**Background**

We tend machine tools under contract in customers' workshops, and we build our own equipment. Night shifts are hard to staff. We want a wheeled humanoid loading robot, with two arms, hands and a head, that takes a person's place at machines laid out for people. It picks workpieces from pallets and racks, loads them and moves on to the next machine.

**Goals**

- Carry 5 kg in each hand. Pick up and set down at any height from 300 to 1,800 mm, 100 mm ahead of its own front.
- Turn round on the spot in an aisle 1,000 mm wide, arms at its sides.
- Travel at 1.2 m/s or more.
- Work 5 hours on one charge.
- Build 50 a year. Parts and assembly should cost no more than €65,000 each, with no more than €40,000 of tooling in the first year.

**Constraints**

- Our vans and their lifts take a height of 1,900 mm and a mass of 150 kg.
- It charges from our 48 V lithium chargers.
- It works indoors on level, dry floors.
- People walk past it. Standing, it must not tip when pushed with 100 N at a height of 1.4 m.
- It must stop when it touches someone, ahead or astern.
- Emergency stop to ISO 13850. After a stop or a loss of supply, neither the robot's body nor its load may drop.
- After a stop, a helper must be able to free a trapped person by moving an arm by hand.
- No cable may show outside, where chips and fixtures would snag it.

## Design

## What the pallet and the rack ask

The arm measures 260 + 200 + 271 = 731 mm from shoulder to grip. With the shoulder at 1,436 mm, a fixed body would reach no lower than 705 mm, so the shoulder must come down.

A level arm with 5 kg asks 5 × 9.81 × 0.731 + 9 × 9.81 × 0.285 = 61 N m of the shoulder. The second term is the arm's own estimated mass.

## Getting the shoulder down, and turning in the aisle

| Choice | Alternative | Why it loses |
|---|---|---|
| Folding leg: ankle, knee, hip | Vertical lift with 580 mm of stroke | Cheaper, but it cannot lean. Even from the base's middle, the pick at 300 mm stretches the arm to 711 of its 731 mm |
| Two driven wheels, four castors | Four driven roller wheels | Two more motors, for sideways travel that nobody asks for |
| 15 mm steel chassis | The same plate in aluminium | About 19 kg lighter at the bottom, so a smaller push tips it |

Folded (ankle 60°, knee -150°, hip 110°), the leg brings the shoulder to 831 mm high and leans it forward. The low pick then needs 655 mm of arm, the high one 628 mm.

The wheels stand on the base's middle line. The farthest point is the tail bumper, 396 mm from the turning centre.

## Staying upright on a narrow base

Two springs press each wheel down with 160 N: 2 × 2.9 N/mm × 28 mm. That gives grip, but makes the base soft. So a spring-applied lock grips each wheel's carrier whenever the brakes close, and the base stands on six rigid feet. One lock holds 1,500 N, more than the loaded robot's 135 × 9.81 = 1,324 N.

The controller keeps the standing robot's centre of mass within 60 mm to a side and 115 mm fore or aft. While driving, the limits are 20 and 55 mm.

## One joint design in four sizes

Eighteen large joints share one layout: strain wave reducer, frameless motor, brake, two encoders and a ring-shaped drive round a hollow shaft. Geared motors with solid shafts would cost less, but their cables would run outside.

| Axis | Steady need, N m | Rated, N m | Reducer average, N m |
|---|---|---|---|
| Ankle | (135 × 0.115 + 65 × 0.059) × 9.81 = 190 | 288 | 586 |
| Knee, weight over the ankle | 55 × 9.81 × 0.346 = 187 | 288 | 586 |
| Hip, low pick | about 120 | 288 | 586 |
| Waist, leaning 20° | about 30 | 90 | 140 |
| Shoulder pitch | 61 | 90 | 140 |
| Shoulder roll | 61 | 64 | 64 |
| Upper-arm twist, elbow | 32 | 41 | 64 |
| Forearm twist | 14 | 18 | 27 |
| Wrist pitch | 16 | 18 | 27 |
| Wrist roll | 5 × 9.81 × 0.03 = 1.5 | 14 | 14 |

The rating is motor torque × ratio × 0.75, or the reducer's average if that is lower. The leg joint gives 2.4 × 160 × 0.75 = 288 N m.

The neck uses two small bought servos of 3 N m for a head of about 1 kg. Four fingers carry the load hung in them: 49 / 4 × 0.042 = 0.51 N m each, against 0.8.

Each wheel needs 135 / 2 × 0.085 = 5.7 N m to accelerate at 1 m/s², against 15.

## Links that carry it

Each leg joint is held on both sides: one plate bolts to the output, the other rides on a thin bearing round the joint's cap. If the left shank plate alone took the drive's 600 N m peak, its 83 × 10 mm section would see about 63 MPa at the holes for the covers.

A second bearing at the waist shares the upper body's tilting moment. Two side panels close the torso frame into a box. The shoulder yoke is the arm's most stressed link, at an estimated 160 MPa still to be tested.

## Made fifty times a year

| Pieces | Material | Process and what it asks |
|---|---|---|
| Chassis, fender, bridges, strap | Steel S235 | Laser-cut, some bent; flat outlines, plain bends |
| Shelf, battery shoes | Aluminium 5052 | Laser-cut |
| Leg, neck and arm links | Aluminium 7075 | Milled; rounded pocket corners |
| Torso frame, shank blocks, wheel carriers | Aluminium 6061 | Milled; torso front and back plates laser-cut |
| Joint housings | Aluminium 7075 | Turned; bores and seats on one axis |
| Rotor shafts, wire tubes | Steel 42CrMo4 | Turned; seal tracks hardened and ground |
| Base shell, skirt, thigh covers | ABS | Formed over a tool; walls that leave it freely |
| Other covers | PA12 | Sintered in powder; screw posts built in |
| Light guide, shoulder rings | Resin | Printed |
| Thigh trim | Acrylic | Laser-cut |

Injection moulds for this many covers would not fit a €40,000 tooling budget. Sintering needs no tool, and only the largest covers are formed. Most arm links are symmetrical, so one part serves both arms.

## Bought parts and power

Reducers, motors, brakes, bearings, drives, hands, hub motors, castors, computers and sensors are bought. The pack is 48 V, 30 Ah. Brakes and rod locks open at 24 V and are held at 12 V, which takes a quarter of the power.

## Cables through the middle

The trunk runs from the base through the ankle, up the shank, through knee and hip, and unplugged through the waist to a board in the chest. From there each arm is a chain from drive to drive. The leg joints' free bore is 24 mm, so plugs pass one at a time. There are no hoses.

## Assembly and service

1. Build the joints on the bench.
2. Fit the ankle and shank to the chassis, then wheels, battery, electrics and base covers.
3. Add the thigh and pelvis, then the torso frame, closed before it carries head and arms.
4. Fit the head, build each arm from shoulder to wrist, then fit the reserve battery and the torso covers.

The battery lifts out through a hatch behind the leg. With the hatch off, four screws free the base shell, which then lifts along the shank.

## Check against the brief

- **5 kg a hand, 300 to 1,800 mm:** met on reach and steady torque, with the load's centre in the closed fingers. Shoulder roll has only 5 % in hand with the arm level to the side, on an estimated arm mass, so that pose isn't shown: the arm must be weighed, and the pose barred if it asks more than 64 N m. Both loads held out level to one side are barred.
- **Turning in 1,000 mm:** met, 792 mm.
- **Speed:** met, 17.6 rad/s × 0.085 m = 1.5 m/s.
- **5 hours:** missed with a worn pack, 1,440 × 0.8 / 280 = 4.1 h; to be tested with a new one, 1,440 Wh / 280 W = 5.1 h with no reserve. So it must have 40 Ah: 1,920 × 0.8 / 280 = 5.5 h at 80 % of its capacity, for about 3 kg more and a larger bay. That bay has to be laid out anew, as the hatch's posts and the tail's switches leave no room round the present pack. First the estimated 280 W must be measured, as 5.5 h leaves only 10 % for error.
- **Height and mass:** met, 1,700 mm and 125 kg. A sum of the parts gives about 128 kg, so it must be weighed. The larger battery makes that 131 kg. With the wider base and the other changes it must stay under 1,500 / 9.81 - 10 = 143 kg, or one wheel's lock no longer holds the loaded robot.
- **48 V charging:** not shown. The pack is 48 V and its socket takes 60 V and 20 A, but the chargers' end voltage, current and plug must still be asked for and matched.
- **Indoor use:** met on level floors, which the lowest roller clears by 8 mm; the back has open air vents, so it must stay dry.
- **100 N push:** missed at the edge of the allowed poses. Centred, it takes 1,226 × 0.174 / 1.4 = 152 N. With the centre of mass 60 mm to a side and 115 mm forward at once, it takes 1,226 × 0.100 / 1.4 = 88 N, and less with the castors trailing inward. While driving I estimate 80 N. Wheels and castors must stand farther apart, until every allowed pose takes 100 N, standing and driving; the aisle has room for it. On locked wheels that asks at least 100 × 1.4 / 1,226 = 0.114 m to the tipping line, and more while driving, as the wheels' springs then help to tip it.
- **Stopping on touch:** missed where an arm touches first, to be tested at the base. The nose bumper is under 10 mm thick, so the lidar first slows the base to 0.1 m/s. The leg hides the view astern, so reversing is always that slow, with ultrasonic sensors and a thick foam bumper. Arms that reach past the nose bumper sense no touch: contact-sensing covers or safe force limits in their drives must be added.
- **ISO 13850:** missed, for want of a button ahead. Two buttons, two channels. But both buttons face astern, and the tail's is 160 mm up, where the standard advises 600 to 1,700 mm. One within reach from ahead must be added, and the circuit shown by calculation to reach PL c.
- **Nothing drops:** met for leg, arms, head and load. At the joints the brakes hold 640 N m in the leg, 128 at shoulder roll and 30 at wrist pitch; the hands' screws lock themselves. Without a brake the head could nod, as it asks up to 1 × 9.81 × 0.06 = 0.6 N m, so both neck servos have spring-applied brakes that hold 5 N m. They make each servo 10 mm longer, for which head and chest have room.
- **Freeing an arm:** to be tested, as the freed drives short their phases and resist the hand. A flat main battery alone would leave the arms braked, so a reserve battery of 24 V, 0.4 Ah in the chest feeds a held release and that arm's drives. The arm's brakes take 9 + 3 × 7 + 3 × 5 = 45 W for 0.2 s, then 11 W, and its drives' logic an estimated 12 W: 9.6 Wh / 23 W = 0.42 h, or 25 minutes. The application computer watches its charge, and the robot doesn't start when it is low.
- **No outside cables:** missed at the arms. Lids 2 mm thick close the grooves behind each shoulder and down the outside of each wrist, where thin leads would lie open; they clear the moving shells by about 6 mm. Leads still lie open for short stretches at each elbow and inside the angle of each shoulder yoke; the rest run inside. Lids must close these stretches too; their shape has to be worked out against the folding arm.
- **Cost:** not costed; before release, quotes must show no more than €65,000 each and €40,000 of tooling. Four joint sizes, shared arm links, laser-cut steel and covers without moulds serve it.
- **50 a year:** no process chosen needs a larger run.

Some extreme leg poses would ask an estimated 415 N m, above the continuous rating. The controller bars those that tip, and ends the others before the motors' thermistors read too hot.

## Too easily pushed over

The wider base, the larger battery, the stop button ahead, the arms' touch sensing and the last lids over the arms' leads aren't in the model below yet. All of them hold up its release, first the wider base.

design.py (build123d, millimetres) builds the pieces and their assembly, and ends with product, the parts list, where each made piece names the folder of its shop programs. Part 1 of 5:

FILE: design.py
"""Wheeled humanoid loading robot: a differential-drive base, one folding leg, a torso, two seven-axis arms, two hands and a head.

The robot faces -y and +x is its left. The leg stands on x = y = 0.
"""

import math
from collections import defaultdict
from dataclasses import dataclass, replace
from functools import cache

from build123d import *


# ---------------------------------------------------------------- axes
ANKLE_Z, SHANK, THIGH = 185, 400, 380
KNEE_Z = ANKLE_Z + SHANK
HIP_Z = KNEE_Z + THIGH
KNEE_FOLD, ELBOW_FOLD = 150, 103  # the elbow's links would go further, but the arm's two shells meet at 105
TORSO_Y = 10  # the waist axis stands behind the leg
SHOULDER_X, SHOULDER_Z = 202, 1436
UPPER_ARM, FOREARM, WRIST = 260, 200, 111
ARM_BACK, ARM_OUT, ELBOW_BEND, FINGER_BEND = 1, 7.5, 5, 4
NOD_Y, NOD_Z = -23, 1568  # neck pitch axis, from the waist axis
BASE_Y = -59  # middle of the base and wheel axle
WHEEL_D, TRACK = 170, 350

# ---------------------------------------------------------------- skin
# Rows: height; reach to -x, +x, -y and +y; fullness (2 an ellipse, 4 nearly square).
WALL = 2.5
# The base's wall leaves its tool upward, so it does not tuck in toward the skirt
BASE_ROWS = [(60, 254, 254, 339, 339, 4), (110, 253, 253, 338, 338, 4), (155, 252, 252, 337, 337, 4), (198, 250, 250, 334, 335, 4), (225, 242, 242, 325, 327, 4),
             (243, 229, 229, 310, 313, 4), (256, 211, 211, 290, 292, 3.8), (262, 180, 180, 250, 252, 3.5), (264, 110, 110, 160, 160, 3), (265, 20, 20, 30, 30, 2)]
SKIRT_ROWS = [(32, 234, 234, 319, 319, 4), (38, 243, 243, 328, 328, 4), (50, 248, 248, 333, 333, 4), (90, 254, 254, 339, 339, 4)]
BASE_WALL, BASE_SEAM = 4, 74
DECK = [(-405, 218), (-260, 219), (-140, 224), (-50, 239), (60, 256), (160, 263), (295, 264)]  # y, height of the deck
DECK_FROM = 110  # the slope of the deck fades out down to here
NOSE_FACET, NOSE_TILT = (0, -380, 190), 50
TAIL_FACET, TAIL_TILT = (0, BASE_Y + 335, 160), 87  # a flat for the main switch, stop button and charging socket
TORSO_ROWS = [(1040, 62, 62, 55, 55, 2.4), (1056, 70, 70, 63, 63, 2.6), (1072, 75, 75, 66, 66, 2.8), (1100, 82, 82, 70, 70, 3.1), (1160, 90, 90, 73, 73, 3.3),
              (1230, 114, 114, 86, 84, 3.3), (1290, 126, 126, 100, 92, 3.3), (1350, 137, 137, 112, 98, 3.3), (1420, 149, 149, 117, 102, 3.3),
              (1455, 152, 152, 108, 98, 3.3), (1482, 150, 150, 92, 86, 3.2), (1499, 138, 138, 76, 74, 3), (1512, 112, 112, 58, 62, 2.7), (1520, 72, 72, 40, 48, 2.4),
              (1523, 25, 25, 16, 20, 2)]
HEAD_ROWS = [(1538, 18, 18, 16, 16, 2), (1541, 42, 42, 38, 38, 2.4), (1552, 59, 59, 57, 48, 3), (1568, 68, 68, 66, 58, 3.3), (1592, 74, 74, 69, 66, 3.6), (1620, 75, 75, 67, 69, 3.6),
             (1650, 73, 73, 65, 65, 3.5), (1673, 68, 68, 60, 58, 3.2), (1687, 57, 57, 50, 48, 2.9), (1696, 38, 38, 31, 35, 2.5), (1700, 12, 12, 10, 11, 2)]
# The arms' rows are those of the left arm, from the shoulder, the elbow and the wrist; +x is outward.
UPPER_ARM_ROWS = [(-215, 46, 45, 45, 45, 2.2), (-190, 49, 48, 48, 48, 2.2), (-150, 52, 52, 53, 53, 2.3), (-100, 54, 52, 54, 54, 2.5), (-55, 58, 51, 54, 54, 2.7),
                  (0, 64, 50, 53, 53, 2.8), (20, 64, 47, 52, 52, 2.8), (33, 62, 40, 48, 48, 2.7), (44, 56, 28, 39, 39, 2.5), (51, 42, 13, 25, 25, 2.2), (54, 16, 3, 8, 8, 2)]
# Height, and how near the inner side may come to the chest: it is hollowed to pass the rim of the shoulder's opening
ARMPIT = [(-215, 54), (-180, 48.5), (-150, 48.5), (-100, 47.5), (-64, 42), (-44, 42), (-10, 62), (54, 75)]
FOREARM_ROWS = [(-225, 56, 56, 55, 57, 2.1), (-190, 54, 54, 52, 55, 2.1), (-140, 52, 52, 50, 52, 2.1), (-90, 52, 52, 50, 52, 2.1), (-55, 53, 53, 52, 53, 2.1), (-25, 55, 55, 54, 55, 2.1)]
CUFF_ROWS = [(-120, 40, 40, 39, 40, 2), (-100, 41, 41, 40, 41, 2), (-75, 44, 44, 44, 44, 2.1), (-50, 48, 48, 48, 49, 2.1), (-28, 51, 51, 51, 52, 2.1)]
CUFF_X = 3  # the cuff sits outward of the wrist's axis
HIP_R, KNEE_R = 76, 69  # ends of the thigh's sides
THIGH_FRONT_R, THIGH_BACK_R = 3500, 650  # its bowed front and hollow back
THIGH_IN, THIGH_COVER, THIGH_DRAFT = 67, 26, 3
CREST_Y, CREST = -17, 7  # the ridge down the panel of a thigh cover, and its height
SHANK_HALF = 66
SHANK_FRONT = [(-59, 258), (-50, 305), (-45, 385), (-52, 480)]  # y, z, from the foot up to the knee drum
SHANK_BACK = [(60, 258), (56, 305), (52, 400), (57, 490)]
DRUM_R = 70.5

UP = (Align.CENTER, Align.CENTER, Align.MIN)
DOWN = (Align.CENTER, Align.CENTER, Align.MAX)
FAR = 2000
CUT = Mode.SUBTRACT
FLIP = Rot(180, 0, 0)


# ---------------------------------------------------------------- helpers
def polar(radius, degrees):
    return radius * math.cos(math.radians(degrees)), radius * math.sin(math.radians(degrees))


def across(x):
    """Sketch plane square to x: its axes are y and z."""
    return Plane.YZ.offset(x)


def facing(y):
    """Sketch plane square to y: its axes are x and z, and it extrudes toward -y."""
    return Plane.XZ.offset(-y)


def block(x0, x1, y0, y1, z0, z1):
    return Solid.make_box(abs(x1 - x0), abs(y1 - y0), abs(z1 - z0), Plane((min(x0, x1), min(y0, y1), min(z0, z1))))


def rod(d, start, end):
    way = Vector(end) - Vector(start)
    return Solid.make_cylinder(d / 2, way.length, Plane(start, z_dir=way))


def slot(d, start, end, y0, y1):
    """A round-ended bar between two points in x and z, from y0 to y1."""
    with BuildSketch(facing(y1), mode=Mode.PRIVATE) as face:
        a, b = Vector(start), Vector(end)
        with Locations((a + b) / 2):
            SlotCenterToCenter((b - a).length, d, rotation=math.degrees(math.atan2((b - a).Y, (b - a).X)))
    return Solid.extrude(face.sketch.face(), Vector(0, y0 - y1, 0))


def outline(*corners):
    """A face from corners (u, v), or (u, v, radius) where one is rounded."""
    face = Face(Wire.make_polygon([c[:2] for c in corners]))
    for u, v, radius in (c for c in corners if len(c) == 3):
        face = face.fillet_2d(radius, [min(face.vertices(), key=lambda p: math.hypot(p.X - u, p.Y - v))])
    return face if face.normal_at().Z > 0 else -face


def both_sides(*corners):
    """Corners of the right half, and their mirror images."""
    return [*corners, *((-c[0], *c[1:]) for c in corners[::-1])]


def lobe(radius, start, end, *corners):
    """A face bounded by an arc about the origin, anticlockwise from start to end, and then by corners."""
    arc = Edge.make_three_point_arc(polar(radius, start), polar(radius, (start + end) / 2), polar(radius, end))
    way = Wire.make_polygon([polar(radius, end), *(c[:2] for c in corners), polar(radius, start)], close=False)
    face = Face(Wire([arc, *way.edges()]))
    for u, v, r in (c for c in corners if len(c) == 3):
        face = face.fillet_2d(r, [min(face.vertices(), key=lambda p: math.hypot(p.X - u, p.Y - v))])
    return face if face.normal_at().Z > 0 else -face


def slab(plane, face, thick):
    """The face laid on the plane and raised along its normal."""
    return Solid.extrude(plane * face, plane.z_dir * thick)


def turned(profile):
    """Revolves (diameter, z) corners about z, inside the current BuildPart."""
    revolve(Plane.XZ * Face(Wire.make_polygon([(d / 2, z) for d, z in profile])), Axis.Z)


def tube(bore, d, z0, z1):
    return [(bore, z0), (d, z0), (d, z1), (bore, z1)]


# Metric screws: pitch, clearance hole, head diameter.
METRIC = {2.5: (0.45, 2.9, 4.5), 3: (0.5, 3.4, 5.5), 4: (0.7, 4.5, 7), 5: (0.8, 5.5, 8.5), 6: (1, 6.6, 10), 8: (1.25, 9, 13), 12: (1.75, 13, 18)}
LENGTHS = (4, 5, 6, 8, 10, 12, 14, 16, 20, 25, 30, 35, 40, 45, 50, 55, 60, 65, 70)
H7 = 0.01  # a reamed or bored hole stands this much over its name
TIGHT = 0.02  # and one that grips a dowel this much under
TAPPING_PILOT = 2.2  # for 2.9 screws in PA12


def drill(d, depth):
    """Holes that go down from the current locations."""
    Cylinder(d / 2, depth, align=DOWN, mode=CUT)


def tap(m, depth):
    """Blind threads, with the core hole three pitches deeper."""
    drill(m, depth)
    drill(round(m - METRIC[m][0], 2), depth + 3 * METRIC[m][0])


PIN = 4  # the frame's dowels stand out by half their length
DIAMOND = (3.96, 1, 30)  # the second of each pair is a diamond pin: its head, the width of its two lands, and the angle of its flanks


def pin_hole(over):
    """Blind, reamed holes for those dowels: under size where they are pressed in, over size where they locate."""
    depth = PIN + 1 + (over > 0)
    drill(PIN + over, depth)
    drill(PIN - 0.2, depth + 1.3)


def lead_in(d, size=0.5):
    Cone(d / 2, d / 2 + size, size, align=DOWN, mode=CUT)


def circle(pcd, angles):
    return Locations(*(polar(pcd / 2, a) for a in angles))


def spots(plane, points):
    return Locations(*(plane.location * Pos(*p) for p in points))


def blend(knots, rows, s):
    """The row at s, on curves through the given rows that never overshoot them."""
    rates = [[(v - u) / (q - p) for u, v in zip(a, b)] for a, b, p, q in zip(rows, rows[1:], knots, knots[1:])]
    slopes = [rates[0], *([2 * p * q / (p + q) if p * q > 0 else 0 for p, q in zip(a, b)] for a, b in zip(rates, rates[1:])), rates[-1]]
    k = min(max(sum(s > p for p in knots) - 1, 0), len(rows) - 2)
    h = knots[k + 1] - knots[k]
    t = (s - knots[k]) / h
    return [(1 + 2 * t) * (1 - t) ** 2 * a + t * (1 - t) ** 2 * h * p + t * t * (3 - 2 * t) * b + t * t * (t - 1) * h * q
            for a, b, p, q in zip(rows[k], rows[k + 1], slopes[k], slopes[k + 1])]


def ring(z, left, right, front, back, n, count=32):
    """Points round one row; the first lies at the back, clear of the planes that part the shells."""
    points = []
    for k in range(count):
        c, s = polar(1, 360 * (k + 5.5) / count)
        r = (abs(c) ** n + abs(s) ** n) ** (-1 / n)
        points.append(Vector(r * c * (right if c > 0 else left), r * s * (back if s > 0 else front), z))
    return points


def sculpt(rows, wall=0.0, count=22, warp=None):
    """A smooth solid lofted through rows; with wall, the room inside it."""
    knots = [0]
    for a, b in zip(rows, rows[1:]):
        knots.append(knots[-1] + math.hypot(b[0] - a[0], sum(abs(v - u) for u, v in zip(a[1:5], b[1:5])) / 4))
    net = [ring(*blend(knots, rows, knots[-1] * k / (count - 1))) for k in range(count)]
    if warp:
        net = [[warp(p) for p in row] for row in net]
    sections = []
    for i, row in enumerate(net):
        below, above = net[max(i - 1, 0)], net[min(i + 1, count - 1)]
        row = [p - (row[(j + 1) % len(row)] - row[j - 1]).cross(above[j] - below[j]).normalized() * wall for j, p in enumerate(row)]
        if i in (0, count - 1):
            row = [Vector(p.X, p.Y, sum(q.Z for q in row) / len(row)) for p in row]
        sections.append(Wire([Edge.make_spline(row, periodic=True, parameters=list(range(len(row) + 1)))]))
    return Solid.make_loft(sections)


def deck(p):
    """Slopes the base's top down toward the nose."""
    y, top = p.Y + BASE_Y, BASE_ROWS[-1][0]
    height = blend([r[0] for r in DECK], DECK, y)[1]
    share = max(p.Z - DECK_FROM, 0) / (top - DECK_FROM)
    return Vector(p.X, y, p.Z + (height - top) * share**1.3)


def armpit(p):
    """Presses the upper arm's inner side in, most at its middle, with a soft edge."""
    limit = blend([r[0] for r in ARMPIT], ARMPIT, p.Z)[1] + p.Y**2 / 550
    return Vector(p.X / (1 + (min(p.X, 0) / limit) ** 16) ** (1 / 16), p.Y, p.Z)


def looking(origin, bearing, tilt):
    """A plane that looks toward this bearing, tilted so far from straight up; its x is level."""
    up, out = polar(1, tilt)
    return Plane(origin, x_dir=(*polar(1, bearing + 90), 0), z_dir=(*polar(out, bearing), up))


NOSE, TAIL = looking(NOSE_FACET, -90, NOSE_TILT), looking(TAIL_FACET, 90, TAIL_TILT)


@cache
def base_body(wall=0.0):
    return sculpt(BASE_ROWS, wall, 30, deck).cut(*(facet.offset(-wall) * block(-200, 200, -95, 95, 0, 60) for facet in (NOSE, TAIL)))


@cache
def torso_body(wall=0.0):
    return sculpt(TORSO_ROWS, wall, 34)


@cache
def head_body(wall=0.0):
    return sculpt(HEAD_ROWS, wall, 26)


@cache
def upper_arm_body(wall=0.0):
    return sculpt(UPPER_ARM_ROWS, wall, 30, armpit)


def thigh_outline(inset=0.0):
    """The side of the thigh in y and z, from the knee: two round ends, a bowed front and a hollow back."""
    def centre(to_knee, to_hip):
        z = (to_knee**2 - to_hip**2 + THIGH**2) / (2 * THIGH)
        return Vector(math.sqrt(to_knee**2 - z**2), z)

    knee, hip = Vector(0, 0), Vector(0, THIGH)
    front, back = centre(THIGH_FRONT_R - KNEE_R, THIGH_FRONT_R - HIP_R), centre(THIGH_BACK_R + KNEE_R, THIGH_BACK_R + HIP_R)
    on_front = [front + (p - front).normalized() * (THIGH_FRONT_R - inset) for p in (knee, hip / 2, hip)]
    on_back = [back + (p - back).normalized() * (THIGH_BACK_R + inset) for p in (hip, hip / 2, knee)]
    arcs = [on_back[::-1], (on_back[0], (0, THIGH + HIP_R - inset), on_front[2]), on_front[::-1], (on_front[0], (0, inset - KNEE_R), on_back[2])]
    return Face(Wire([Edge.make_three_point_arc(*arc) for arc in arcs]))


@cache
def thigh_body(wall, side, below=0):
    """The thigh's cover in its own frame: open at z = 0, with a round shoulder and a raised, bevelled panel that is roofed to a ridge."""
    top = THIGH_COVER - wall
    roof = outline(*((CREST_Y + u, z) for u, z in ((-72, 0), (-72, top + 1), (0, top + CREST), (72, top + 1), (72, 0))))
    with BuildPart() as body:
        add(Solid.make_loft([Pos(0, 0, z) * thigh_outline(wall + z * math.tan(math.radians(THIGH_DRAFT))).outer_wire() for z in (-below, top)], ruled=True))
        fillet(body.edges().group_by(Axis.Z)[-1], 14 - wall)
        panel = Solid.make_loft([Pos(0, 0, top + rise) * thigh_outline(26 + rise + 0.4 * wall).outer_wire() for rise in (0, CREST + 1)], ruled=True)
        add(panel & slab(facing(THIGH + HIP_R), roof, THIGH + HIP_R + KNEE_R))
        if side < 0:
            mirror(about=Plane.YZ, mode=Mode.REPLACE)
    return body.part


def shank_outline(inset=0.0):
    """The side of the shank in y and z: a waisted stem that runs into the knee drum."""
    r = DRUM_R - inset
    front, back = [(y + inset, z) for y, z in SHANK_FRONT], [(y - inset, z) for y, z in SHANK_BACK]
    (y, z), foot = polar(r, -18), ANKLE_Z + 10
    with BuildSketch(mode=Mode.PRIVATE) as outline:
        with BuildLine():
            Spline((inset - 68, foot), *front, (-y, KNEE_Z + z), tangents=((0.1, 1), polar(1, 108)))
            ThreePointArc((-y, KNEE_Z + z), (0, KNEE_Z + r), (y, KNEE_Z + z))
            Spline((68 - inset, foot), *back, (y, KNEE_Z + z), tangents=((-0.1, 1), polar(1, 72)))
            Line((inset - 68, foot), (68 - inset, foot))
        make_face()
    return outline.face()


# ---------------------------------------------------------------- the joint, in four sizes
# The drives' keyed sockets: width, height and length. Power and signals never share one.
XT60, XT30, MR30 = (15.6, 8.2, 12), (10.3, 5.3, 9), (11.6, 5.2, 12)  # 2 poles of 30 A, 60 at the peak; 2 of 15 A; 3 of 15 A
GH10, LATCH2, LATCH4 = (15.8, 4.4, 12), (8.2, 3.6, 7), (9.8, 3.6, 6)  # latching: 10 poles of 1 A at 1.25; 2 of 6.5 A at 2; 4 of 3 A at 1.5
# In a leg joint three lie in one block, each so far aside from its middle, and away from the drive.
LEG_SOCKETS = {"48 V": (XT60, -8.2, -0.7), "24 V": (MR30, 7.4, -2.2), "signals": (GH10, 7.5, 2.6)}
LEG_BLOCK = (32.4, 9.6)


@dataclass(frozen=True)
class Size:
    """One size of joint. Its output face is z = 0 and it lies below; depths count down from there, and its wires leave toward +x."""

    name: int  # frame size
    teeth: int  # size of the strain wave gear in it
    d: float  # reducer and housing flange
    body: float  # housing behind the flange, which a link's ring takes
    pcd: float  # ring screws: circle, thread, number
    m: float
    count: int
    out: float  # output ring: diameter, thickness, screw circle, thread, angles, dowel
    race: float
    out_pcd: float
    out_m: float
    out_angles: tuple
    dowel: float
    gear: float  # length of the reducer
    cup: float  # diameter of the flexspline
    flange: float
    motor: tuple  # outside, stack, length over the windings, stator bore, rotor bore
    ball: tuple  # rotor bearings: bore, outside, width
    seals: tuple  # outside of the seals on rotor shaft and wire tube, and their width
    flats: float  # across the flats at both ends of the rotor shaft
    phase: tuple  # outside of a motor core, and the hole that the three pass
    bore: float  # free bore, which the largest plug of its lead passes
    pilot: float  # head of the tube, on which a link centres
    brake: tuple  # outside, length, holding torque
    cap_pcd: float
    cap_m: float
    cap_angles: tuple
    length: float
    grams: tuple  # reducer, stator, rotor, brake, drive
    skirt: tuple = (3, 3)  # the housing's spigot for the cap: how much smaller than the body, and its length
    dome: float = 0  # the cap's middle stands this far beyond its face
    onward: tuple = XT30  # the inner socket for 48 V

    step = property(lambda s: max(s.m + 2, 1.5 * s.m))  # where the ring screws' heads bear
    seat = property(lambda s: s.gear + s.flange)
    ring_angles = property(lambda s: [(k + 0.5) * 360 / s.count for k in range(s.count)])
    register = property(lambda s: max(s.motor[0] + 2, s.cup + 8))  # the housing's mouth, in which reducer and shield centre
    shield = property(lambda s: s.gear + 1.5)
    seal_back = property(lambda s: s.shield - 0.8)  # a lip in the shield, between the shaft's seal and the wave washer
    front_ball = property(lambda s: s.shield + 1)
    winding = property(lambda s: (s.motor[2] - s.motor[1]) / 2)
    stack = property(lambda s: max(s.gear + 4.5 + s.winding, s.front_ball + s.ball[2] + 1))
    web = property(lambda s: s.stack + s.motor[1] + s.winding + 0.5)
    back = property(lambda s: s.web + s.ball[2] + 1)
    board = property(lambda s: s.back + s.brake[1] + 1)
    chamber = property(lambda s: s.board + BOARD)
    spigot = property(lambda s: s.body - s.skirt[0])
    cap_play = property(lambda s: 0.05 if s.dome else 0.1)  # closer where the cap carries an idler bearing
    rim = property(lambda s: s.back - s.skirt[1])  # the shoulder on which the cap seats
    floor = property(lambda s: s.length + s.dome - 1.5)
    room = property(lambda s: s.cap_pcd - METRIC[s.cap_m][2] - (7 if s.dome else 2.5))  # over the drive, inside the cap's screws
    tube = property(lambda s: s.bore + 2)
    journal = property(lambda s: s.tube - 0.5)  # the tube's free end: it carries the output's encoder ring, and rests in the drive's bush
    nose = property(lambda s: s.ball[0] - 1)
    collar = property(lambda s: s.ball[0] + 2.5)  # what bears on a bearing's inner ring
    hub = property(lambda s: s.seal_back - s.seals[2] - 0.5)  # back of the wave generator's hub
    tip = property(lambda s: s.hub - 7)  # front end of the rotor shaft, on which that hub stops
    tail = property(lambda s: s.back + s.brake[1] - 2)
    disc = property(lambda s: s.brake[0] - 19)
    brake_m = property(lambda s: min(s.cap_m, 3))
    brake_sink = property(lambda s: s.board - s.brake_m - 0.5)
    notch = property(lambda s: LEG_BLOCK[0] + 0.6 if s.dome else 12)
    plug_in = property(lambda s: math.floor(math.sqrt(s.body**2 - s.notch**2) / 2))  # the outer sockets' mouths, flush in the cap's side
    inlet = property(lambda s: (s.back + s.board) / 2 + 0.5)  # and their depth under the drive
    signals = property(lambda s: s.chamber + LATCH4[1] / 2)  # an arm's signal sockets lie on top of it
    sockets_end = property(lambda s: s.board if s.dome else s.chamber + LATCH4[1])
    plug_out = property(lambda s: s.tube / 2 + (4 if s.onward is LATCH2 else 6))  # the inner sockets' mouths, which look at the bore
    outlet = property(lambda s: s.chamber + (LEG_BLOCK if s.dome else s.onward)[1] / 2)
    lead_r = property(lambda s: min(s.motor[0] / 2 - 5, s.cap_pcd / 2))  # the motor's cores come up here, and turn in to their socket
    motor_lead = property(lambda s: polar(s.lead_r, LEAD_ANGLE))
    lead_turn = property(lambda s: s.chamber + 1.3 * s.phase[0] + 0.5)
    lead_top = property(lambda s: round(s.lead_turn + 1.1 * s.phase[0] + 0.4, 1))
    lead_end = property(lambda s: s.lead_r - BEND * s.phase[0] - 0.5)
    cap_sink = property(lambda s: s.length - s.cap_m - 0.3)


BOARD, BOARD_M, BOARD_CLEAR = 1.6, 2.5, 0.5  # the drive's thickness and screws; the cap stays clear of it
BEND = 3.5  # radius of a bend in a wire, in its diameters
SIX, EIGHT = (0, 45, 135, 180, 225, 315), tuple(22.5 + 45 * k for k in range(8))
HOLD_ANGLES, DOWEL_ANGLE = (90, 270), 90  # two screws keep a joint together until it is mounted
BRAKE_ANGLES, BOARD_ANGLES, LEAD_ANGLE = (40, 160, 280), (80, 200, 320), 120
BOND, PILOT_PLAY, FLATS_PLAY = 0.04, 0.02, 0.12  # play of bonded seats, of spigots, and across a rotor shaft's flats, where the bond fills it
BALL_PRESS, BALL_BOND = {17: 0.012, 20: 0.012, 30: 0.015, 40: 0.015}, 0.025  # interference and play of the rotor's bearings
TUBE_PRESS, ENCODER_RING = 0.015, (2.5, 0.7)  # a hand press takes the wire tube out again; the output's ring, from the drive
WAVE_WASHER, WAVE_FREE = (0.5, 1.2), 1.7  # its sheet and drawn height, in a room of 1; its free height
WAVES = {26: 3, 27: 3, 42: 5, 52: 6}  # waves of that washer, by the bearing's outside
IDLER, IDLER_AT, IDLER_BOND = (100, 116, 8), 107, 0.1  # thin bearing round the cap of a leg joint, its depth, and the play of its bond in the thigh
KEEPER, KEEPER_ANGLES = (76, 104, 2), (60, 180, 300)  # the ring that clamps it there: bore, outside, thickness
S14 = Size(14, 14, 66, 54, 60, 3, 8, 42, 8, 31.5, 3, SIX, 3, 27, 36, 5, (50, 8, 16, 35, 26), (17, 26, 5), (23, 16, 3), 15, (1.3, 4.5), 10, 18, (50, 8, 0.3), 44, 2.5, (60, 180, 300), 72,
           (380, 88, 26, 70, 26), onward=LATCH2)
S17 = replace(S14, teeth=17, cup=44, grams=(410, *S14.grams[1:]))  # the same joint round a larger gear
S20 = Size(20, 20, 80, 66, 73, 3, 8, 56, 10, 44, 4, SIX, 3, 32, 52, 6, (60, 12, 19, 43, 33), (20, 27, 4), (26, 20, 4), 18, (1.5, 4.5), 12, 20, (62, 8, 0.8), 55, 2.5, (60, 180, 300), 80,
           (700, 160, 54, 120, 35))
S25 = Size(25, 25, 100, 78, 90, 4, 8, 70, 12, 54, 4, EIGHT, 4, 40, 64, 7, (70, 10, 20, 51, 40), (30, 42, 7), (37, 28, 4), 27, (1.7, 5.2), 20, 28, (72, 9, 1.2), 64, 3, (60, 180, 300), 97,
           (1450, 195, 60, 190, 50))
S40 = Size(40, 40, 134, 108, 121, 6, 12, 100, 16, 76, 8, EIGHT, 6, 53, 102, 9, (100, 15, 27, 75, 62), (40, 52, 7), (47, 34, 4), 36, (2.4, 6.5), 24, 34, (94, 11, 4), 86, 4,
           (30, 90, 150, 210, 270, 330), IDLER_AT + IDLER[2] - 0.1, (3900, 510, 160, 400, 105), skirt=(6, 6), dome=3.1)
SIZES = (S14, S20, S25, S40)
THIN_BALLS = {20: (1, 6), 30: (4.7, 24), 40: (3.4, 33)}  # rotor bearings by their bore: kN and grams


def down(profile):
    return [(d, -depth) for d, depth in profile]


def housing_profile(s):
    motor, ball, flange, spigot = s.motor[0], s.ball[1] + BALL_BOND, s.d - BOND, s.spigot - s.cap_play
    return down([(s.register + 1, s.gear), (s.d - 1, s.gear), (flange, s.gear + 0.5), (flange, s.seat), (s.body - 0.04, s.seat), (s.body - 0.04, s.rim - 0.3), (s.body - 0.6, s.rim),
                 (spigot, s.rim), (spigot, s.back - 0.5), (s.spigot - 1, s.back), (ball - 3, s.back), (ball - 3, s.back - 1), (ball, s.back - 1),
                 (ball, s.web + 0.3), (ball + 0.6, s.web), (motor - 2.5, s.web), (motor - 2.5, s.stack + s.motor[1]), (motor + BOND, s.stack + s.motor[1]),
                 (motor + BOND, s.gear + 4.3), (motor + 0.6, s.gear + 4), (s.register, s.gear + 4), (s.register, s.gear + 0.5)])


def shield_profile(s):
    """Its boss holds the seal that keeps the gear's grease from motor and brake; behind that the front bearing floats on a wave washer."""
    rim, ball, end, seal, mouth = s.register - 0.04, s.ball[1] + BALL_BOND, s.front_ball + s.ball[2], s.seals[0], s.seal_back - s.seals[2]
    return down([(seal + 0.6, mouth), (seal + 2.4, mouth), (seal + 2.4, s.gear + 0.3), (ball + 4, s.gear + 0.3), (ball + 4, s.shield), (rim, s.shield), (rim, s.gear + 3.7),
                 (rim - 0.6, s.gear + 4), (ball + 4, s.gear + 4), (ball + 4, end), (ball + 0.6, end), (ball, end - 0.3), (ball, s.shield), (seal - 3, s.shield),
                 (seal - 3, s.seal_back), (seal, s.seal_back), (seal, mouth + 0.3)])


def shaft_profile(s, grinding=0.0):
    """It runs clear of the wire tube. The seal's track is induction-hardened and ground."""
    bore, nose, seat, hub = s.tube + 0.5, s.nose - BOND, s.ball[0] + BALL_PRESS[s.ball[0]] + grinding, s.motor[4] - BOND
    magnet, collar = s.stack + s.motor[1] + 0.5, s.collar
    return down([(bore, s.tip), (nose - 0.8, s.tip), (nose, s.tip + 0.5), (nose, s.hub + 0.2), (seat - 0.5, s.hub + 0.2), (seat, s.hub + 0.7), (seat, s.front_ball + s.ball[2]),
                 (collar, s.front_ball + s.ball[2]), (collar, s.stack - 0.5), (hub - 0.6, s.stack - 0.5), (hub, s.stack - 0.2), (hub, magnet), (hub + 2, magnet),
                 (hub + 2, magnet + 1.5), (collar, magnet + 1.5), (collar, s.web), (seat, s.web), (seat, s.back - 1.7), (seat - 0.5, s.back - 1.2), (nose, s.back - 1.2),
                 (nose, s.tail - 0.4), (nose - 0.8, s.tail), (bore, s.tail)])


def flats(apart, reach, start, end):
    """What lies outside two flats, between two depths."""
    return [block(way * apart / 2, way * (apart / 2 + 2), -reach, reach, -start, -end) for way in (1, -1)]


@cache
def make_rotor_shaft(s):
    """Wave generator and brake hub slide on by hand: the flats carry their torque."""
    with BuildPart() as shaft:
        turned(shaft_profile(s))
        add(flats(s.flats - FLATS_PLAY, s.nose, 0, s.hub + 0.2) + flats(s.flats - FLATS_PLAY, s.nose, s.back - 1.2, s.length), mode=CUT)
    return shaft.part


def tube_profile(s, grinding=0.0):
    """Hardened and ground, as the reducer's seal runs on it. Its free end turns in the drive's bush, at the output's pace."""
    head, seat, track, journal = (d + grinding for d in (s.pilot - 0.03, s.tube + 1 + TUBE_PRESS, s.tube, s.journal))
    shoulder, end = s.board - ENCODER_RING[0], s.chamber - 0.1
    return down([(s.bore + 2, -2), (s.pilot - 1, -2), (head, -1.5), (head, 2), (seat, 2), (seat, s.race - 0.8), (track, s.race), (track, shoulder - 0.7), (journal, shoulder),
                 (journal, end - 0.3), (s.journal - 0.4, end), (s.bore, end), (s.bore, -1)])


def cap_profile(s, hole=0):
    """Its rim is screwed down on the housing's shoulder."""
    bore, ring, face = s.spigot + H7, s.chamber + BOARD_CLEAR, s.length + s.dome
    seat, shoulder, dome = IDLER[0] - 0.02, KEEPER[1], KEEPER[0] - 0.5  # the shoulder touches the idler's inner ring only
    idler = [(s.body - 0.1, IDLER_AT - 0.5), (shoulder, IDLER_AT - 0.5), (shoulder, IDLER_AT), (seat, IDLER_AT), (seat, s.length - 1), (seat - 1.5, s.length), (dome, s.length),
             (dome, face - 0.5), (dome - 1, face)]
    tail = idler if s.dome else [(s.body - 0.1, s.length - 1.5), (s.body - 3, s.length)]
    inside = s.brake[0] + 1
    skirt = [(inside, ring), (inside, s.back + 0.5), (bore, s.back + 0.5)] if inside < s.spigot else [(bore, ring)]
    return down([(s.spigot + 0.6, s.rim), (s.body - 0.1, s.rim), *tail, (hole, face), (hole, s.floor), (s.room, s.floor), (s.room, ring), *skirt, (bore, s.rim + 0.3)])


@cache
def make_joint_housing(s):
    with BuildPart() as housing:
        turned(housing_profile(s))
        with Locations((0, 0, -s.gear)):
            with circle(s.pcd, s.ring_angles):
                drill(METRIC[s.m][1], s.flange)
            with circle(s.pcd, HOLD_ANGLES):
                drill(s.m, s.flange)
        with Locations((0, 0, -s.web)):
            with circle(s.cap_pcd, s.cap_angles):
                drill(s.cap_m, s.back - s.web)
            with circle(s.cap_pcd, BRAKE_ANGLES):
                drill(s.brake_m, s.back - s.web)
            with Locations(s.motor_lead):
                drill(s.phase[1], s.back - s.web)
    return housing.part


@cache
def make_turned(profile, *sizes):
    """A piece that is all lathe work."""
    with BuildPart() as piece:
        turned(profile(*sizes))
    return piece.part


def notch_depth(s):
    return s.sockets_end + 0.3


LENS = (12, 4, 1.5)
TRUNK_HOLE = 22  # in the waist's cap: there the trunk runs straight on, past the drive


def lens_place(s):
    return Rot(0, 0, 25) * Pos(s.room / 2 - 4.5, 0) * Rot(0, 0, 90)


def status_window(s):
    with BuildSketch(mode=Mode.PRIVATE) as window:
        with Locations(lens_place(s)):
            SlotOverall(*LENS[:2])
    return window.face()


@cache
def make_status_lens():
    """Bonded in from inside the cap, on its flange."""
    length, width, thick = LENS
    with BuildPart() as lens:
        for grow, height in ((-0.1, -thick), (1.6, 0.8)):
            with BuildSketch():
                SlotOverall(length + grow, width + grow)
            extrude(amount=height)
    return lens.part


def lead_pocket(s):
    """Room in the cap for the motor's cores: its ends on the plan, and its width."""
    return polar(s.room / 2 - 5, LEAD_ANGLE), s.motor_lead, max(s.phase[1] + 1.5, 7)


@cache
def make_joint_cap(s, hole=0):
    with BuildPart() as cap:
        turned(cap_profile(s, hole))
        with Locations((0, 0, -s.chamber)):
            with circle(s.cap_pcd, s.cap_angles):
                drill(METRIC[s.cap_m][1], s.length)
            with circle(s.cap_pcd, BOARD_ANGLES):
                drill(METRIC[BOARD_M][2] + 0.7, BOARD_M + 0.5)
            if s.dome:
                with circle(s.cap_pcd, KEEPER_ANGLES):
                    drill(s.cap_m, s.length)
        with Locations((0, 0, -s.cap_sink)), circle(s.cap_pcd, s.cap_angles):
            drill(METRIC[s.cap_m][2] + 0.5, s.length)
        add(block(s.cap_pcd / 2 - 10, s.d, -s.notch / 2, s.notch / 2, 0, -notch_depth(s)), mode=CUT)  # the outer sockets fill this
        start, end, width = lead_pocket(s)
        with BuildSketch(Plane.XY.offset(-s.lead_top)):
            SlotCenterPoint((Vector(start) + Vector(end)) / 2, end, width)
        extrude(amount=s.lead_top - s.chamber, mode=CUT)
        add(slab(Plane.XY.offset(-s.length - s.dome), status_window(s), 2), mode=CUT)  # the drive's status light
    return cap.part


@cache
def make_idler_keeper():
    bore, d, thick = KEEPER
    with BuildPart() as keeper:
        with BuildSketch():
            Circle(d / 2)
            Circle(bore / 2, mode=CUT)
            with circle(S40.cap_pcd, KEEPER_ANGLES):
                Circle(METRIC[S40.cap_m][1] / 2, mode=CUT)
        extrude(amount=thick)
    return keeper.part


def ring_holes(s):
    with circle(s.pcd, [*s.ring_angles, *HOLD_ANGLES]):
        drill(METRIC[s.m][1], s.gear)


@cache
def make_roller_outer(s):
    """Outer ring of the crossed roller bearing, which runs back round the flexspline."""
    neck, spline, d = s.pcd - METRIC[s.m][2] - 1, s.gear - 7, s.d - 0.2
    with BuildPart() as ring:
        turned(down([(s.out + 4, 1), (neck, 1), (neck, s.step), (d - 1, s.step), (d, s.step + 0.5), (d, spline), (s.out + 5, spline), (s.out + 5, s.race + 0.5),
                     (s.out + 0.2, s.race + 0.5), (s.out + 0.2, 3), (s.out + 4, 3)]))
        ring_holes(s)
    return ring.part


@cache
def make_roller_inner(s):
    with BuildPart() as ring:
        turned(down([(s.pilot, 0), (s.out - 1, 0), (s.out, 0.5), (s.out, s.race), (s.tube + 1, s.race), (s.tube + 1, 2), (s.pilot, 2)]))
        with circle(s.out_pcd, s.out_angles):
            drill(s.out_m, s.race - 0.5)
        with circle(s.out_pcd, [DOWEL_ANGLE]):
            drill(s.dowel - H7, s.dowel + 1)
    return ring.part


@cache
def make_circular_spline(s):
    """Its spigot centres the reducer in the housing, and holds the shield down."""
    spigot, inside = s.register - PILOT_PLAY, s.cup + 0.2
    with BuildPart() as spline:
        turned(down([(inside, s.gear - 7), (s.d - 0.2, s.gear - 7), (s.d - 0.2, s.gear), (spigot, s.gear), (spigot, s.shield), (inside, s.shield)]))
        ring_holes(s)
    return spline.part


def flexspline_profile(s):
    boss = 0.65 * s.cup
    return down([(s.tube + 2, s.race), (boss, s.race), (boss, s.race + 1), (s.cup - 2, s.race + 1), (s.cup, s.race + 2), (s.cup, s.gear - 0.5), (s.cup - 1.6, s.gear - 0.5),
                 (s.cup - 1.6, s.race + 2.5), (s.cup - 3, s.race + 1.8), (boss, s.race + 1.8), (boss, s.race + 3), (s.tube + 2, s.race + 3)])


@cache
def make_wave_generator(s):
    """A web in its hub stops on the shaft's end; ahead of that sits the seal on the wire tube."""
    a, b, rim, (seal, tube_seal, width) = s.gear - 7.5, s.gear - 0.5, s.cup - 1.8, s.seals
    front = s.tip - 1 - width
    with BuildPart() as generator:
        turned(down([(tube_seal, front), (s.nose + 6, front), (s.nose + 6, a + 1), (rim - 9, a + 1), (rim - 9, a), (rim, a), (rim, b), (seal + 3.4, b), (seal + 3.4, s.hub),
                     (s.nose + 0.6, s.hub), (s.nose, s.hub - 0.3), (s.nose, s.tip), (s.tube + 1, s.tip), (s.tube + 1, s.tip - 1), (tube_seal, s.tip - 1)]))
        add(flats(s.flats, s.nose / 4, s.tip, s.hub - 0.3))
    return generator.part


def lip_seal_profile(s):
    return down(tube(s.out - 0.5, s.out + 4, 1, 3))  # its lip is squeezed by the output ring


def shaft_seal_profile(bore, d, width):
    """Its back is z = 0; the lip and the rubber case are drawn as they are before they are squeezed."""
    return [(bore + 0.6, 0), (d + 0.1, 0), (d + 0.1, width), (d - 1.2, width), (d - 1.2, 1), (bore + 1.6, 1), (bore + 1, width - 0.4), (bore - 0.5, width - 0.8)]


@cache
def make_wave_washer(d):
    """Drawn most of the way down from its free height, and still higher than its room."""
    (sheet, height), waves = WAVE_WASHER, WAVES[d]
    angles = [45 * k / waves for k in range(8 * waves)]
    wave = lambda r: Edge.make_spline([Vector(*polar(r, a), (height - sheet) * (1 + polar(1, waves * a)[0]) / 2) for a in angles], periodic=True)
    with BuildPart() as washer:
        add(Solid.extrude(Face.make_surface_from_curves(wave(d / 2 - 1.4), wave(d / 2 - 0.2)), Vector(0, 0, sheet)))
    return washer.part


def stator_profile(s):
    return down(tube(s.motor[3], s.motor[0], s.stack, s.stack + s.motor[1]))


@cache
def make_windings(s):
    inner, outer = s.motor[3] + 2.6, s.motor[0] - 3.6
    with BuildPart() as windings:
        for face, way in ((s.stack, -1), (s.stack + s.motor[1], 1)):
            end = face + way * s.winding
            turned(down([(inner, face), (outer, face), (outer, end - way), (outer - 2, end), (inner + 2, end), (inner, end - way)]))
    return windings.part


def rotor_profile(s):
    return down(tube(s.motor[4], s.motor[3] - 1.2, s.stack - 0.5, s.stack + s.motor[1] + 0.5))


def ball_inner_profile(bore, d, width):
    race = bore + 0.32 * (d - bore)
    return [(bore, 0.3), (bore + 0.6, 0), (race, 0), (race, width), (bore + 0.6, width), (bore, width - 0.3)]


def ball_outer_profile(bore, d, width):
    race = bore + 0.32 * (d - bore) + 0.1
    return [(race, 0.3), (d - 0.3 * (d - bore), 0.3), (d - 0.3 * (d - bore), 0), (d - 0.6, 0), (d, 0.3), (d, width - 0.3), (d - 0.6, width), (d - 0.3 * (d - bore), width),
            (d - 0.3 * (d - bore), width - 0.3), (race, width - 0.3)]


def idler_profile(part):
    """A four-point bearing: its balls run in a vee, so it holds along its axis too."""
    bore, d, width = IDLER
    race = (bore + d) / 2 + (-2 if part == "inner" else -1.9)
    vee = [(race, 0), (race, width / 2 - 2), (race - 3, width / 2), (race, width / 2 + 2), (race, width)]
    rim, edge = (bore, bore + 0.8) if part == "inner" else (d, d - 0.8)
    return [*vee, (edge, width), (rim, width - 0.4), (rim, 0.4), (edge, 0)]


@cache
def make_brake_body(s):
    """Friction plate, armature, springs and coil, with a land to which the drive is screwed and a notch for its outer sockets."""
    d, hub, end = s.brake[0], s.nose + 12, s.back + s.brake[1]
    land = s.cap_pcd - s.cap_m - 3
    with BuildPart() as brake:
        turned(down([(hub, s.back), (d, s.back), (d, s.board), (land, s.board), (land, end), (hub, end), (hub, s.back + 3.2), (s.disc + 1, s.back + 3.2), (s.disc + 1, s.back + 1),
                     (hub, s.back + 1)]))
        with circle(s.cap_pcd, s.cap_angles):
            drill(METRIC[s.cap_m][1], s.length)
        with circle(s.cap_pcd, BRAKE_ANGLES):
            drill(METRIC[s.brake_m][1], s.length)
        with Locations((0, 0, -s.brake_sink)), circle(s.cap_pcd, BRAKE_ANGLES):
            drill(METRIC[s.brake_m][2] + 0.3, s.length)
        with Locations((0, 0, 6 - s.board)), circle(s.cap_pcd, BOARD_ANGLES):
            drill(BOARD_M, 6)
        with Locations(s.motor_lead):
            drill(s.phase[1], s.length)
        add(block(s.disc / 2 + 1.5, s.d, -s.notch / 2, s.notch / 2, -s.back - 0.8, -s.length), mode=CUT)
    return brake.part


@cache
def make_brake_disc(s):
    """Its hub stops on the inner ring of the rear bearing."""
    with BuildPart() as disc:
        turned(down([(s.nose + 0.6, s.back - 1), (s.collar, s.back - 1), (s.collar, s.back + 0.5), (s.nose + 6, s.back + 0.5), (s.nose + 6, s.back + 1.1), (s.disc, s.back + 1.1),
                     (s.disc, s.back + 3.1), (s.nose + 6, s.back + 3.1), (s.nose + 6, s.back + 4), (s.nose, s.back + 4), (s.nose, s.back - 0.7)]))
        add(flats(s.flats, s.nose / 4, s.back - 0.7, s.back + 4))
    return disc.part


def lead_sleeve_profile(s):
    return down(tube(s.phase[1] - 0.9, s.phase[1] - 0.1, s.web, s.board - 1))


def motor_ring_profile(s):
    face = s.board - 0.7
    return down([(s.nose, s.back + 4), (s.nose + 11, s.back + 4), (s.nose + 11, face), (s.nose + 5, face), (s.nose + 5, s.tail), (s.nose, s.tail)])


def output_ring_profile(s):
    return down(tube(s.journal - TUBE_PRESS, s.nose + 4, *(s.board - gap for gap in ENCODER_RING)))


def tube_bush_profile(s):
    bore = s.journal + 0.08
    return down([(bore + 0.6, s.board), (s.tube + 2, s.board), (s.tube + 2, s.chamber), (bore, s.chamber), (bore, s.board + 0.3)])


SOCKET_DEPTH, MOTOR_PLUG = 5, 3  # how far the plugs go in


def mouth(at, width, height, depth=SOCKET_DEPTH):
    """The keyed opening of a socket of this size, which looks along the place's +x."""
    x, y, key = width / 2 - 0.4, height / 2 - 0.4, min(height / 4, 1.2)
    add(at * slab(Plane.YZ, outline((-x, -y), (x, -y), (x, y - key), (x - key, y), (-x, y)), -depth), mode=CUT)


def socket_body(at, width, height, length):
    add(at * block(-length, 0, -width / 2, width / 2, -height / 2, height / 2))


def socket(at, width, height, length, depth=SOCKET_DEPTH):
    socket_body(at, width, height, length)
    mouth(at, width, height, depth)


def outer_socket(s, depth):
    return Pos(s.plug_in, 0, -depth)


def inner_socket(s, depth, angle=180):
    return Rot(0, 0, angle + 180) * Pos(-s.plug_out, 0, -depth) * FLIP


@cache
def make_drive_board(s):
    """Ring-shaped servo drive. Below: the encoder heads. Above: bridge, controller and the motor's socket. Copper joins each outer socket to an inner one."""
    cores, lead, reach = s.phase[1] - 0.9, Rot(0, 0, LEAD_ANGLE), s.plug_in - s.disc / 2 - 1.7
    with BuildPart() as board:
        turned(down(tube(s.tube + 2, s.brake[0], s.board, s.chamber)))
        with circle(s.cap_pcd, s.cap_angles):
            drill(METRIC[s.cap_m][1], s.length)
        with circle(s.cap_pcd, BOARD_ANGLES):
            drill(METRIC[BOARD_M][1], s.length)
        add(lead * block(s.lead_end + 0.5, s.d, -cores / 2, cores / 2, 0, -s.length), mode=CUT)
        with Locations((0, 0, -s.chamber)), PolarLocations(s.room / 2 - 4, 5, 225, 110):
            Box(5, 4, 1, align=DOWN)
        socket(lead * Pos(s.lead_end, 0, -(s.chamber + s.lead_top - 0.1) / 2), 2 * s.phase[0] + 3, s.lead_top - 0.1 - s.chamber, 4.5, MOTOR_PLUG)
        socket_body(outer_socket(s, (s.back + 1 + s.sockets_end) / 2), s.notch - 0.4, s.sockets_end - s.back - 1, reach)
        if s.dome:
            socket_body(inner_socket(s, s.outlet), *LEG_BLOCK, XT60[2])
            for at in (outer_socket(s, s.inlet), inner_socket(s, s.outlet)):
                for size, aside, above in LEG_SOCKETS.values():
                    mouth(at * Pos(0, aside, above), *size[:2])
        else:
            mouth(outer_socket(s, s.inlet), *XT30[:2])
            mouth(outer_socket(s, s.signals), *LATCH4[:2])
            socket(inner_socket(s, s.outlet), *s.onward)
            socket(inner_socket(s, s.signals, 0), *LATCH4)
    return board.part


def ring_seat(s, plane, thick):
    """Where a link takes a joint's housing; the plane is the face under the flange, and looks toward the output."""
    with Locations(plane):
        drill(s.body + H7, thick)
        lead_in(s.body + H7)
        with circle(s.pcd, s.ring_angles):
            drill(s.m, thick)


def output_seat(s, plane, thick, sink=0.0, blind=False):
    """Where a link lies on a joint's output; the plane is that face, and looks at the joint. The dowel lies toward its +y."""
    with Locations(plane):
        drill(s.pilot + H7, thick)
        lead_in(s.pilot + H7)
        with circle(s.out_pcd, s.out_angles):
            drill(METRIC[s.out_m][1], thick)
        with circle(s.out_pcd, [DOWEL_ANGLE]):
            drill(s.dowel + H7, s.dowel + 1.2 if blind else thick)
            if blind:
                drill(s.dowel - 0.2, s.dowel + 2.5)
    if sink:
        with Locations(plane.offset(sink - thick)), circle(s.out_pcd, s.out_angles):
            drill(METRIC[s.out_m][2] + 1, sink)


# ---------------------------------------------------------------- leg frame
LEG_OUT, LEG_PLATE, LEG_RING = 53, 10, 20  # output face of the three leg joints, side plates, ring
LEG_SEAT = LEG_OUT - S40.seat
FOOT, FOOT_DROP = (100, 66, 18), 88
FOOT_SCREWS = [(x, y) for x in (-38, 38) for y in (-24, 24)]
FOOT_PINS, FOOT_SINK, FOOT_GROOVE = [(0, -29), (0, 29)], 8, 30
RIM_ANGLES, RIM_THREAD = (0, 60, 120, 180), 8  # threads in the ring's rim for covers, from +y over the top
BLOCK_H = 56
BLOCK_Z = (363, KNEE_Z - FOOT_DROP - BLOCK_H / 2)
BLOCK_SCREWS = [(y, z) for y in (-11, 11) for z in (-18, 18)]
SIDE_SCREWS = [(26, 466), (-12, 416), (43, 315), (-17, 317)]
STRIP_SCREWS = [(y, z) for y in (-29, 29) for z in (292, 425)]
WIRE_SLOT_Z, WIRE_SLOT, LEG_GROOVE = 275, 14, (14, 8)  # the wires' slot and half its length; their groove
THIGH_PEGS, COVER_ANGLES, COVER_THREAD = [(-48, 76), (35, 76), (-54, THIGH - 76), (42, THIGH - 76)], (0, 65), 6.5
IDLER_X, WAIST_FLANGE = IDLER_AT - LEG_OUT, (116, 10)
WAIST_CUP, WAIST_BEARING_AT = (111, 122), S25.seat - IDLER[2] - 0.5  # the flange's wall: bore, and outside at the second bearing; that bearing's depth
WAIST_Z, WAIST_NOTCH = HIP_Z + FOOT_DROP + WAIST_FLANGE[1], 225  # the waist drive's sockets look into a corner of the torso's box

def at_x(x, way, up=1):
    """Plane square to x that looks along way, with its +y up or down."""
    return Plane((x, 0, 0), x_dir=(0, way * up, 0), z_dir=(way, 0, 0))


@cache
def make_leg_bracket():
    """Carries the housing of the ankle, the knee or, upside down, the hip."""
    top, half = FOOT[2] - FOOT_DROP, FOOT[1] / 2
    with BuildPart() as bracket:
        add(slab(across(LEG_SEAT), lobe(S40.d / 2, -50, 230, (-half, -60, 12), (-half, top), (half, top), (half, -60, 12)), -LEG_RING))
        with BuildSketch(Plane.XY.offset(-FOOT_DROP)):
            RectangleRounded(FOOT[0], FOOT[1], 11)
            with Locations((-FOOT[0] / 2, 0)):
                RectangleRounded(34, FOOT_GROOVE, 6.5, mode=CUT)  # wires
        extrude(amount=FOOT[2])
        with BuildSketch(Plane.XY.offset(-FOOT_DROP)):
            with Locations((-25, 0)):
                RectangleRounded(80, FOOT_GROOVE, 6.5)
        extrude(amount=12, mode=CUT)
        ring_seat(S40, at_x(LEG_SEAT, 1), LEG_RING)
        with spots(Plane.XY.offset(top), FOOT_SCREWS):
            drill(9, FOOT[2])
            drill(14, FOOT_SINK)
        with Locations(Pos(0, 0, -FOOT_DROP) * FLIP), Locations(*FOOT_PINS):
            pin_hole(-TIGHT)
        with Locations(*(rim_place(a) for a in RIM_ANGLES)):
            tap(3, RIM_THREAD)
    return bracket.part


def rim_place(angle, radius=S40.d / 2):
    y, z = polar(1, angle)
    return Plane((LEG_SEAT - LEG_RING / 2, radius * y, radius * z), x_dir=(1, 0, 0), z_dir=(0, y, z)).location


@cache
def make_shank_block():
    with BuildPart() as part:
        Box(2 * LEG_OUT, FOOT[1], BLOCK_H)
        with BuildSketch():
            RectangleRounded(54, 50, 11)
        extrude(amount=BLOCK_H, both=True, mode=CUT)
        with spots(Plane.XY.offset(BLOCK_H / 2), FOOT_SCREWS):
            tap(8, 18)
        with spots(Plane.XY.offset(BLOCK_H / 2), FOOT_PINS):
            pin_hole(H7)
        for way in (1, -1):
            with spots(at_x(way * LEG_OUT, way), BLOCK_SCREWS):
                tap(8, 17)
    return part.part


def idler_seat(face, z):
    """Where the right thigh plate, whose outer face lies so far from the middle, takes an idler bearing against a shoulder. The bond sets with the plate on both caps."""
    with Locations(at_x(-face, -1).shift_origin((-face, 0, z))):
        drill(IDLER[1] + IDLER_BOND, face - IDLER_X)
        lead_in(IDLER[1] + IDLER_BOND)
        drill(IDLER[1] - 4, face - LEG_OUT)


@cache
def make_shank_plate(side):
    """Left (1): on the ankle's output. Right (-1): on the idler bearing, which floats in it, as the blocks space the plates. Its origin is the ankle."""
    top, outside = KNEE_Z - FOOT_DROP - ANKLE_Z, at_x(side * (LEG_OUT + LEG_PLATE), side)
    place = lambda points: spots(outside, [(side * y, z - ANKLE_Z) for y, z in points])
    with BuildPart() as plate:
        add(slab(across(side * LEG_OUT), lobe(63, 168, 368, (50, 125, 80), (45, 215, 80), (45, top, 8), (-38, top, 8), (-39, 115, 80)), side * LEG_PLATE))
        if side > 0:
            output_seat(S40, at_x(LEG_OUT, -1, -1), LEG_PLATE)
            with BuildSketch(outside):
                SlotCenterPoint((0, (WIRE_SLOT_Z - ANKLE_Z) / 2), (0, 0), LEG_GROOVE[0])
            extrude(amount=-LEG_GROOVE[1], mode=CUT)
            with BuildSketch(outside):
                SlotCenterPoint((0, WIRE_SLOT_Z - ANKLE_Z), (0, WIRE_SLOT_Z - ANKLE_Z + WIRE_SLOT), LEG_GROOVE[0])
            extrude(amount=-LEG_PLATE, mode=CUT)
        else:
            with Locations(outside):
                drill(IDLER[1] + BOND, LEG_PLATE)
                lead_in(IDLER[1] + BOND)
        with place([(y, level + z) for level in BLOCK_Z for y, z in BLOCK_SCREWS]):
            drill(9, LEG_PLATE)
            lead_in(9, 4.6)
        with place(STRIP_SCREWS):
            drill(3.4, LEG_PLATE)
            drill(6.5, 4)
        with place(SIDE_SCREWS):
            drill(3, LEG_PLATE)
    return plate.part


def cover_screw_places(side):
    """On the wall of a thigh cover, round the back of each end, from the knee: each looks out square to that wall."""
    places = []
    for z, radius, way in ((0, KNEE_R, -1), (THIGH, HIP_R, 1)):
        for angle in COVER_ANGLES:
            (u, v), (out, lean) = polar(1, way * angle), polar(1, THIGH_DRAFT)
            r = radius - LEG_PLATE / 2 * lean / out
            places.append(Plane((side * (THIGH_IN + LEG_PLATE / 2), r * u, z + r * v), x_dir=(0, -v, u), z_dir=(side * lean, out * u, out * v)).location)
    return places


COVER_GAP = 2.9  # from the cover's outside to the plate's edge, at a screw
THIGH_HOLE = (14, 19, 2)  # beside each hub: the hole, its counterbore and that one's depth


@cache
def make_thigh_plate(side):
    """Left (1): on the outputs of knee and hip. Right (-1): on their idler bearings. Its origin is the knee."""
    out, hub = THIGH_IN + LEG_PLATE, LEG_OUT
    with BuildPart() as plate:
        add(slab(across(side * THIGH_IN), thigh_outline(3.2), side * LEG_PLATE))
        for z in (0, THIGH):
            add(rod(S40.out if side > 0 else 128, (side * hub, 0, z), (side * THIGH_IN, 0, z)))
            if side > 0:
                output_seat(S40, at_x(hub, -1, 1 if z else -1).shift_origin((hub, 0, z)), out - hub)
            else:
                idler_seat(out, z)
        with spots(at_x(side * THIGH_IN, -side), [(-side * y, z) for y, z in THIGH_PEGS]):
            drill(6.5, LEG_PLATE)
        with Locations(*(p * Pos(0, 0, 0.2 - COVER_GAP) for p in cover_screw_places(side))):
            tap(3, COVER_THREAD)
        with spots(at_x(side * THIGH_IN, -side), [(0, 76), (0, THIGH - 76)]):
            drill(THIGH_HOLE[0], LEG_PLATE)
            drill(*THIGH_HOLE[1:])
    return plate.part


def waist_flange_profile():
    """A cup round the waist's reducer. Its rim holds a second bearing on the joint's housing, which shares the upper body's tilting moment."""
    (d, t), (bore, rim), seat, top = WAIST_FLANGE, WAIST_CUP, IDLER[1] + BOND, WAIST_BEARING_AT + IDLER[2]
    return [(S25.pilot + 1, 0), (bore, 0), (bore, WAIST_BEARING_AT), (seat, WAIST_BEARING_AT), (seat, top - 0.5), (seat + 1, top), (rim - 1, top), (rim, top - 0.5),
            (rim, WAIST_BEARING_AT - 4), (d, WAIST_BEARING_AT - 10), (d, 0.5 - t), (d - 1, -t), (S25.pilot + H7, -t), (S25.pilot + H7, -0.5)]


@cache
def make_waist_flange():
    with BuildPart() as flange:
        turned(waist_flange_profile())
        output_seat(S25, Plane.XY, WAIST_FLANGE[1], sink=4.5)
        with Locations(*((x, y - TORSO_Y) for x, y in FOOT_SCREWS)):
            drill(8, WAIST_FLANGE[1])
        with Locations(*(Pos(x, y - TORSO_Y, -WAIST_FLANGE[1]) * FLIP for x, y in FOOT_PINS)):
            pin_hole(H7)
    return flange.part


# ---------------------------------------------------------------- torso frame and neck, about the waist axis
JOINT_PLATE, EDGE_SCREWS, EDGE_PINS = (104, 12), (-40, -28, 28, 40), (-19, 19)
FRAME_Y, FRAME_T = JOINT_PLATE[0] / 2, 5
FLOOR_Z = WAIST_Z + S25.seat
A1_OUT = SHOULDER_X - 64
A1_SEAT = A1_OUT - S25.seat
TOP_Z, TOP_T, TOP_SCREWS = 1488, 10, (-25, 25)
FLOOR_SCREWS = [(x, FLOOR_Z + JOINT_PLATE[1] / 2) for x in EDGE_SCREWS]
FRAME_SCREWS = [(side * (A1_SEAT - JOINT_PLATE[1] / 2), SHOULDER_Z + z) for side in (1, -1) for z in EDGE_SCREWS] + [(x, TOP_Z - TOP_T / 2) for x in TOP_SCREWS]
FRAME_PINS = [(x, FLOOR_SCREWS[0][1]) for x in EDGE_PINS] + [(side * (A1_SEAT - JOINT_PLATE[1] / 2), SHOULDER_Z + z) for side in (1, -1) for z in EDGE_PINS]
# Two leaning side panels close the box, from the waist's plate to the shoulders' plates.
SIDE_FOOT, SIDE_TOP = Vector(47, FLOOR_Z + JOINT_PLATE[1]), Vector(A1_SEAT - JOINT_PLATE[1] / 2, SHOULDER_Z - JOINT_PLATE[0] / 2)
SIDE_PANEL, SIDE_WEB, SIDE_RAIL, SIDE_HAND_HOLE = (263, 8), 3, 15, (90, 50, 20)  # length and thickness; its pocket's floor and rim; the hole for plugging the hub board
SIDE_ROW, SIDE_THREAD = (-120, -60, 0, 60, 120), 10  # screws along each edge
SIDE_UP, SIDE_MIDDLE = (SIDE_TOP - SIDE_FOOT).normalized(), (SIDE_FOOT + SIDE_TOP) / 2
PANEL_SCREWS = both_sides(*(tuple(SIDE_MIDDLE + SIDE_UP * along)[:2] for along in SIDE_ROW))
CHEST_SCREWS = both_sides((66, 1362), (16, 1400))
BELLY_SCREWS = both_sides((39, 1168), (40, 1343))
BACK_SCREWS = both_sides((62, 1378), (42, 1215))
LOIN_SCREWS = both_sides((24, 1142))
HUB_BOARD, HUB_BOARD_Z, HUB_HOLES = (104, 110), 1272, tuple((x, y) for x in (-47, 47) for y in (-50, 50))
HUB_PLUGS = {"48 V": (-25, -47), "24 V": (-3, -43), "signals": (18, -50), "stop": (15.5, -41), "fan": (47, -6), "light": (47, 4), "left": (-29, 47), "right": (29, 47),
             "left signals": (-8, 32), "right signals": (13, 32), "neck": (-10, 48), "computer": (10, 48), "release": (5, -8), "waist": (44, -20), "waist signals": (35, -37), "reserve": (-47, 4)}
RESERVE, RESERVE_HOLES = (36, 80, 20), ((37, -46), (37, 46))  # battery for the arms' releases, in front of the hub board; its screws, from that board's middle
BRAIN, BRAIN_Z = (100, 110, 48), 1280  # application computer
BACK_STOP_Z, FAN_Z, OUTLET_Z = 1420, 1193, 1353
FAN, FAN_BORE, FAN_PITCH, DUCT_WALL, DUCT_FOOT = (60, 25), 57, 50, 1.5, 5
SERVO_D, SERVO_L, SERVO_PCD, SERVO_OUT, SERVO_NOSE, SERVO_OUT_PCD, SERVO_BORE = 42, 48, 35, 27, 12, 18, 8.5
FOUR = (45, 135, 225, 315)
NECK_Z = TOP_Z - TOP_T + SERVO_NOSE
NOD_X, NECK_PLATE, NECK_FOOT, HEAD_HUB = 11, 6, -30, 13
NECK_WIDTH, NECK_NOTCH = 76, (24, 18)  # the notch: from the axis, and wide
COLLAR_SCREWS = [(-24, -8), (-24, 8)]
CAMERA, CAMERA_Z, CAMERA_BASE = (124, 29, 26), 1624, 95
HEAD_Y, HEAD_PLATE = -28, 8  # the camera's back, and the plate behind it
FACE_SCREWS, NAPE_SCREWS = both_sides((36, 1650), (46, 1601)), both_sides((18, 1648))


@cache
def make_joint_plate():
    """Carries the housing of the waist joint or of a shoulder's first joint."""
    side, thick = JOINT_PLATE
    with BuildPart() as plate:
        with BuildSketch():
            RectangleRounded(side, side, 8)
        extrude(amount=-thick)
        ring_seat(S25, Plane.XY, thick)
        for way in (1, -1):
            with spots(Plane((0, way * side / 2, -thick / 2), x_dir=(1, 0, 0), z_dir=(0, way, 0)), [(x, 0) for x in EDGE_SCREWS]):
                tap(5, 11)
            with spots(Plane((0, way * side / 2, -thick / 2), x_dir=(1, 0, 0), z_dir=(0, way, 0)), [(x, 0) for x in EDGE_PINS]):
                pin_hole(-TIGHT)
    return plate.part


def servo_seat(plane, thick):
    with Locations(plane):
        drill(SERVO_OUT + 1, thick)
        with circle(SERVO_PCD, FOUR):
            drill(2.9, thick)
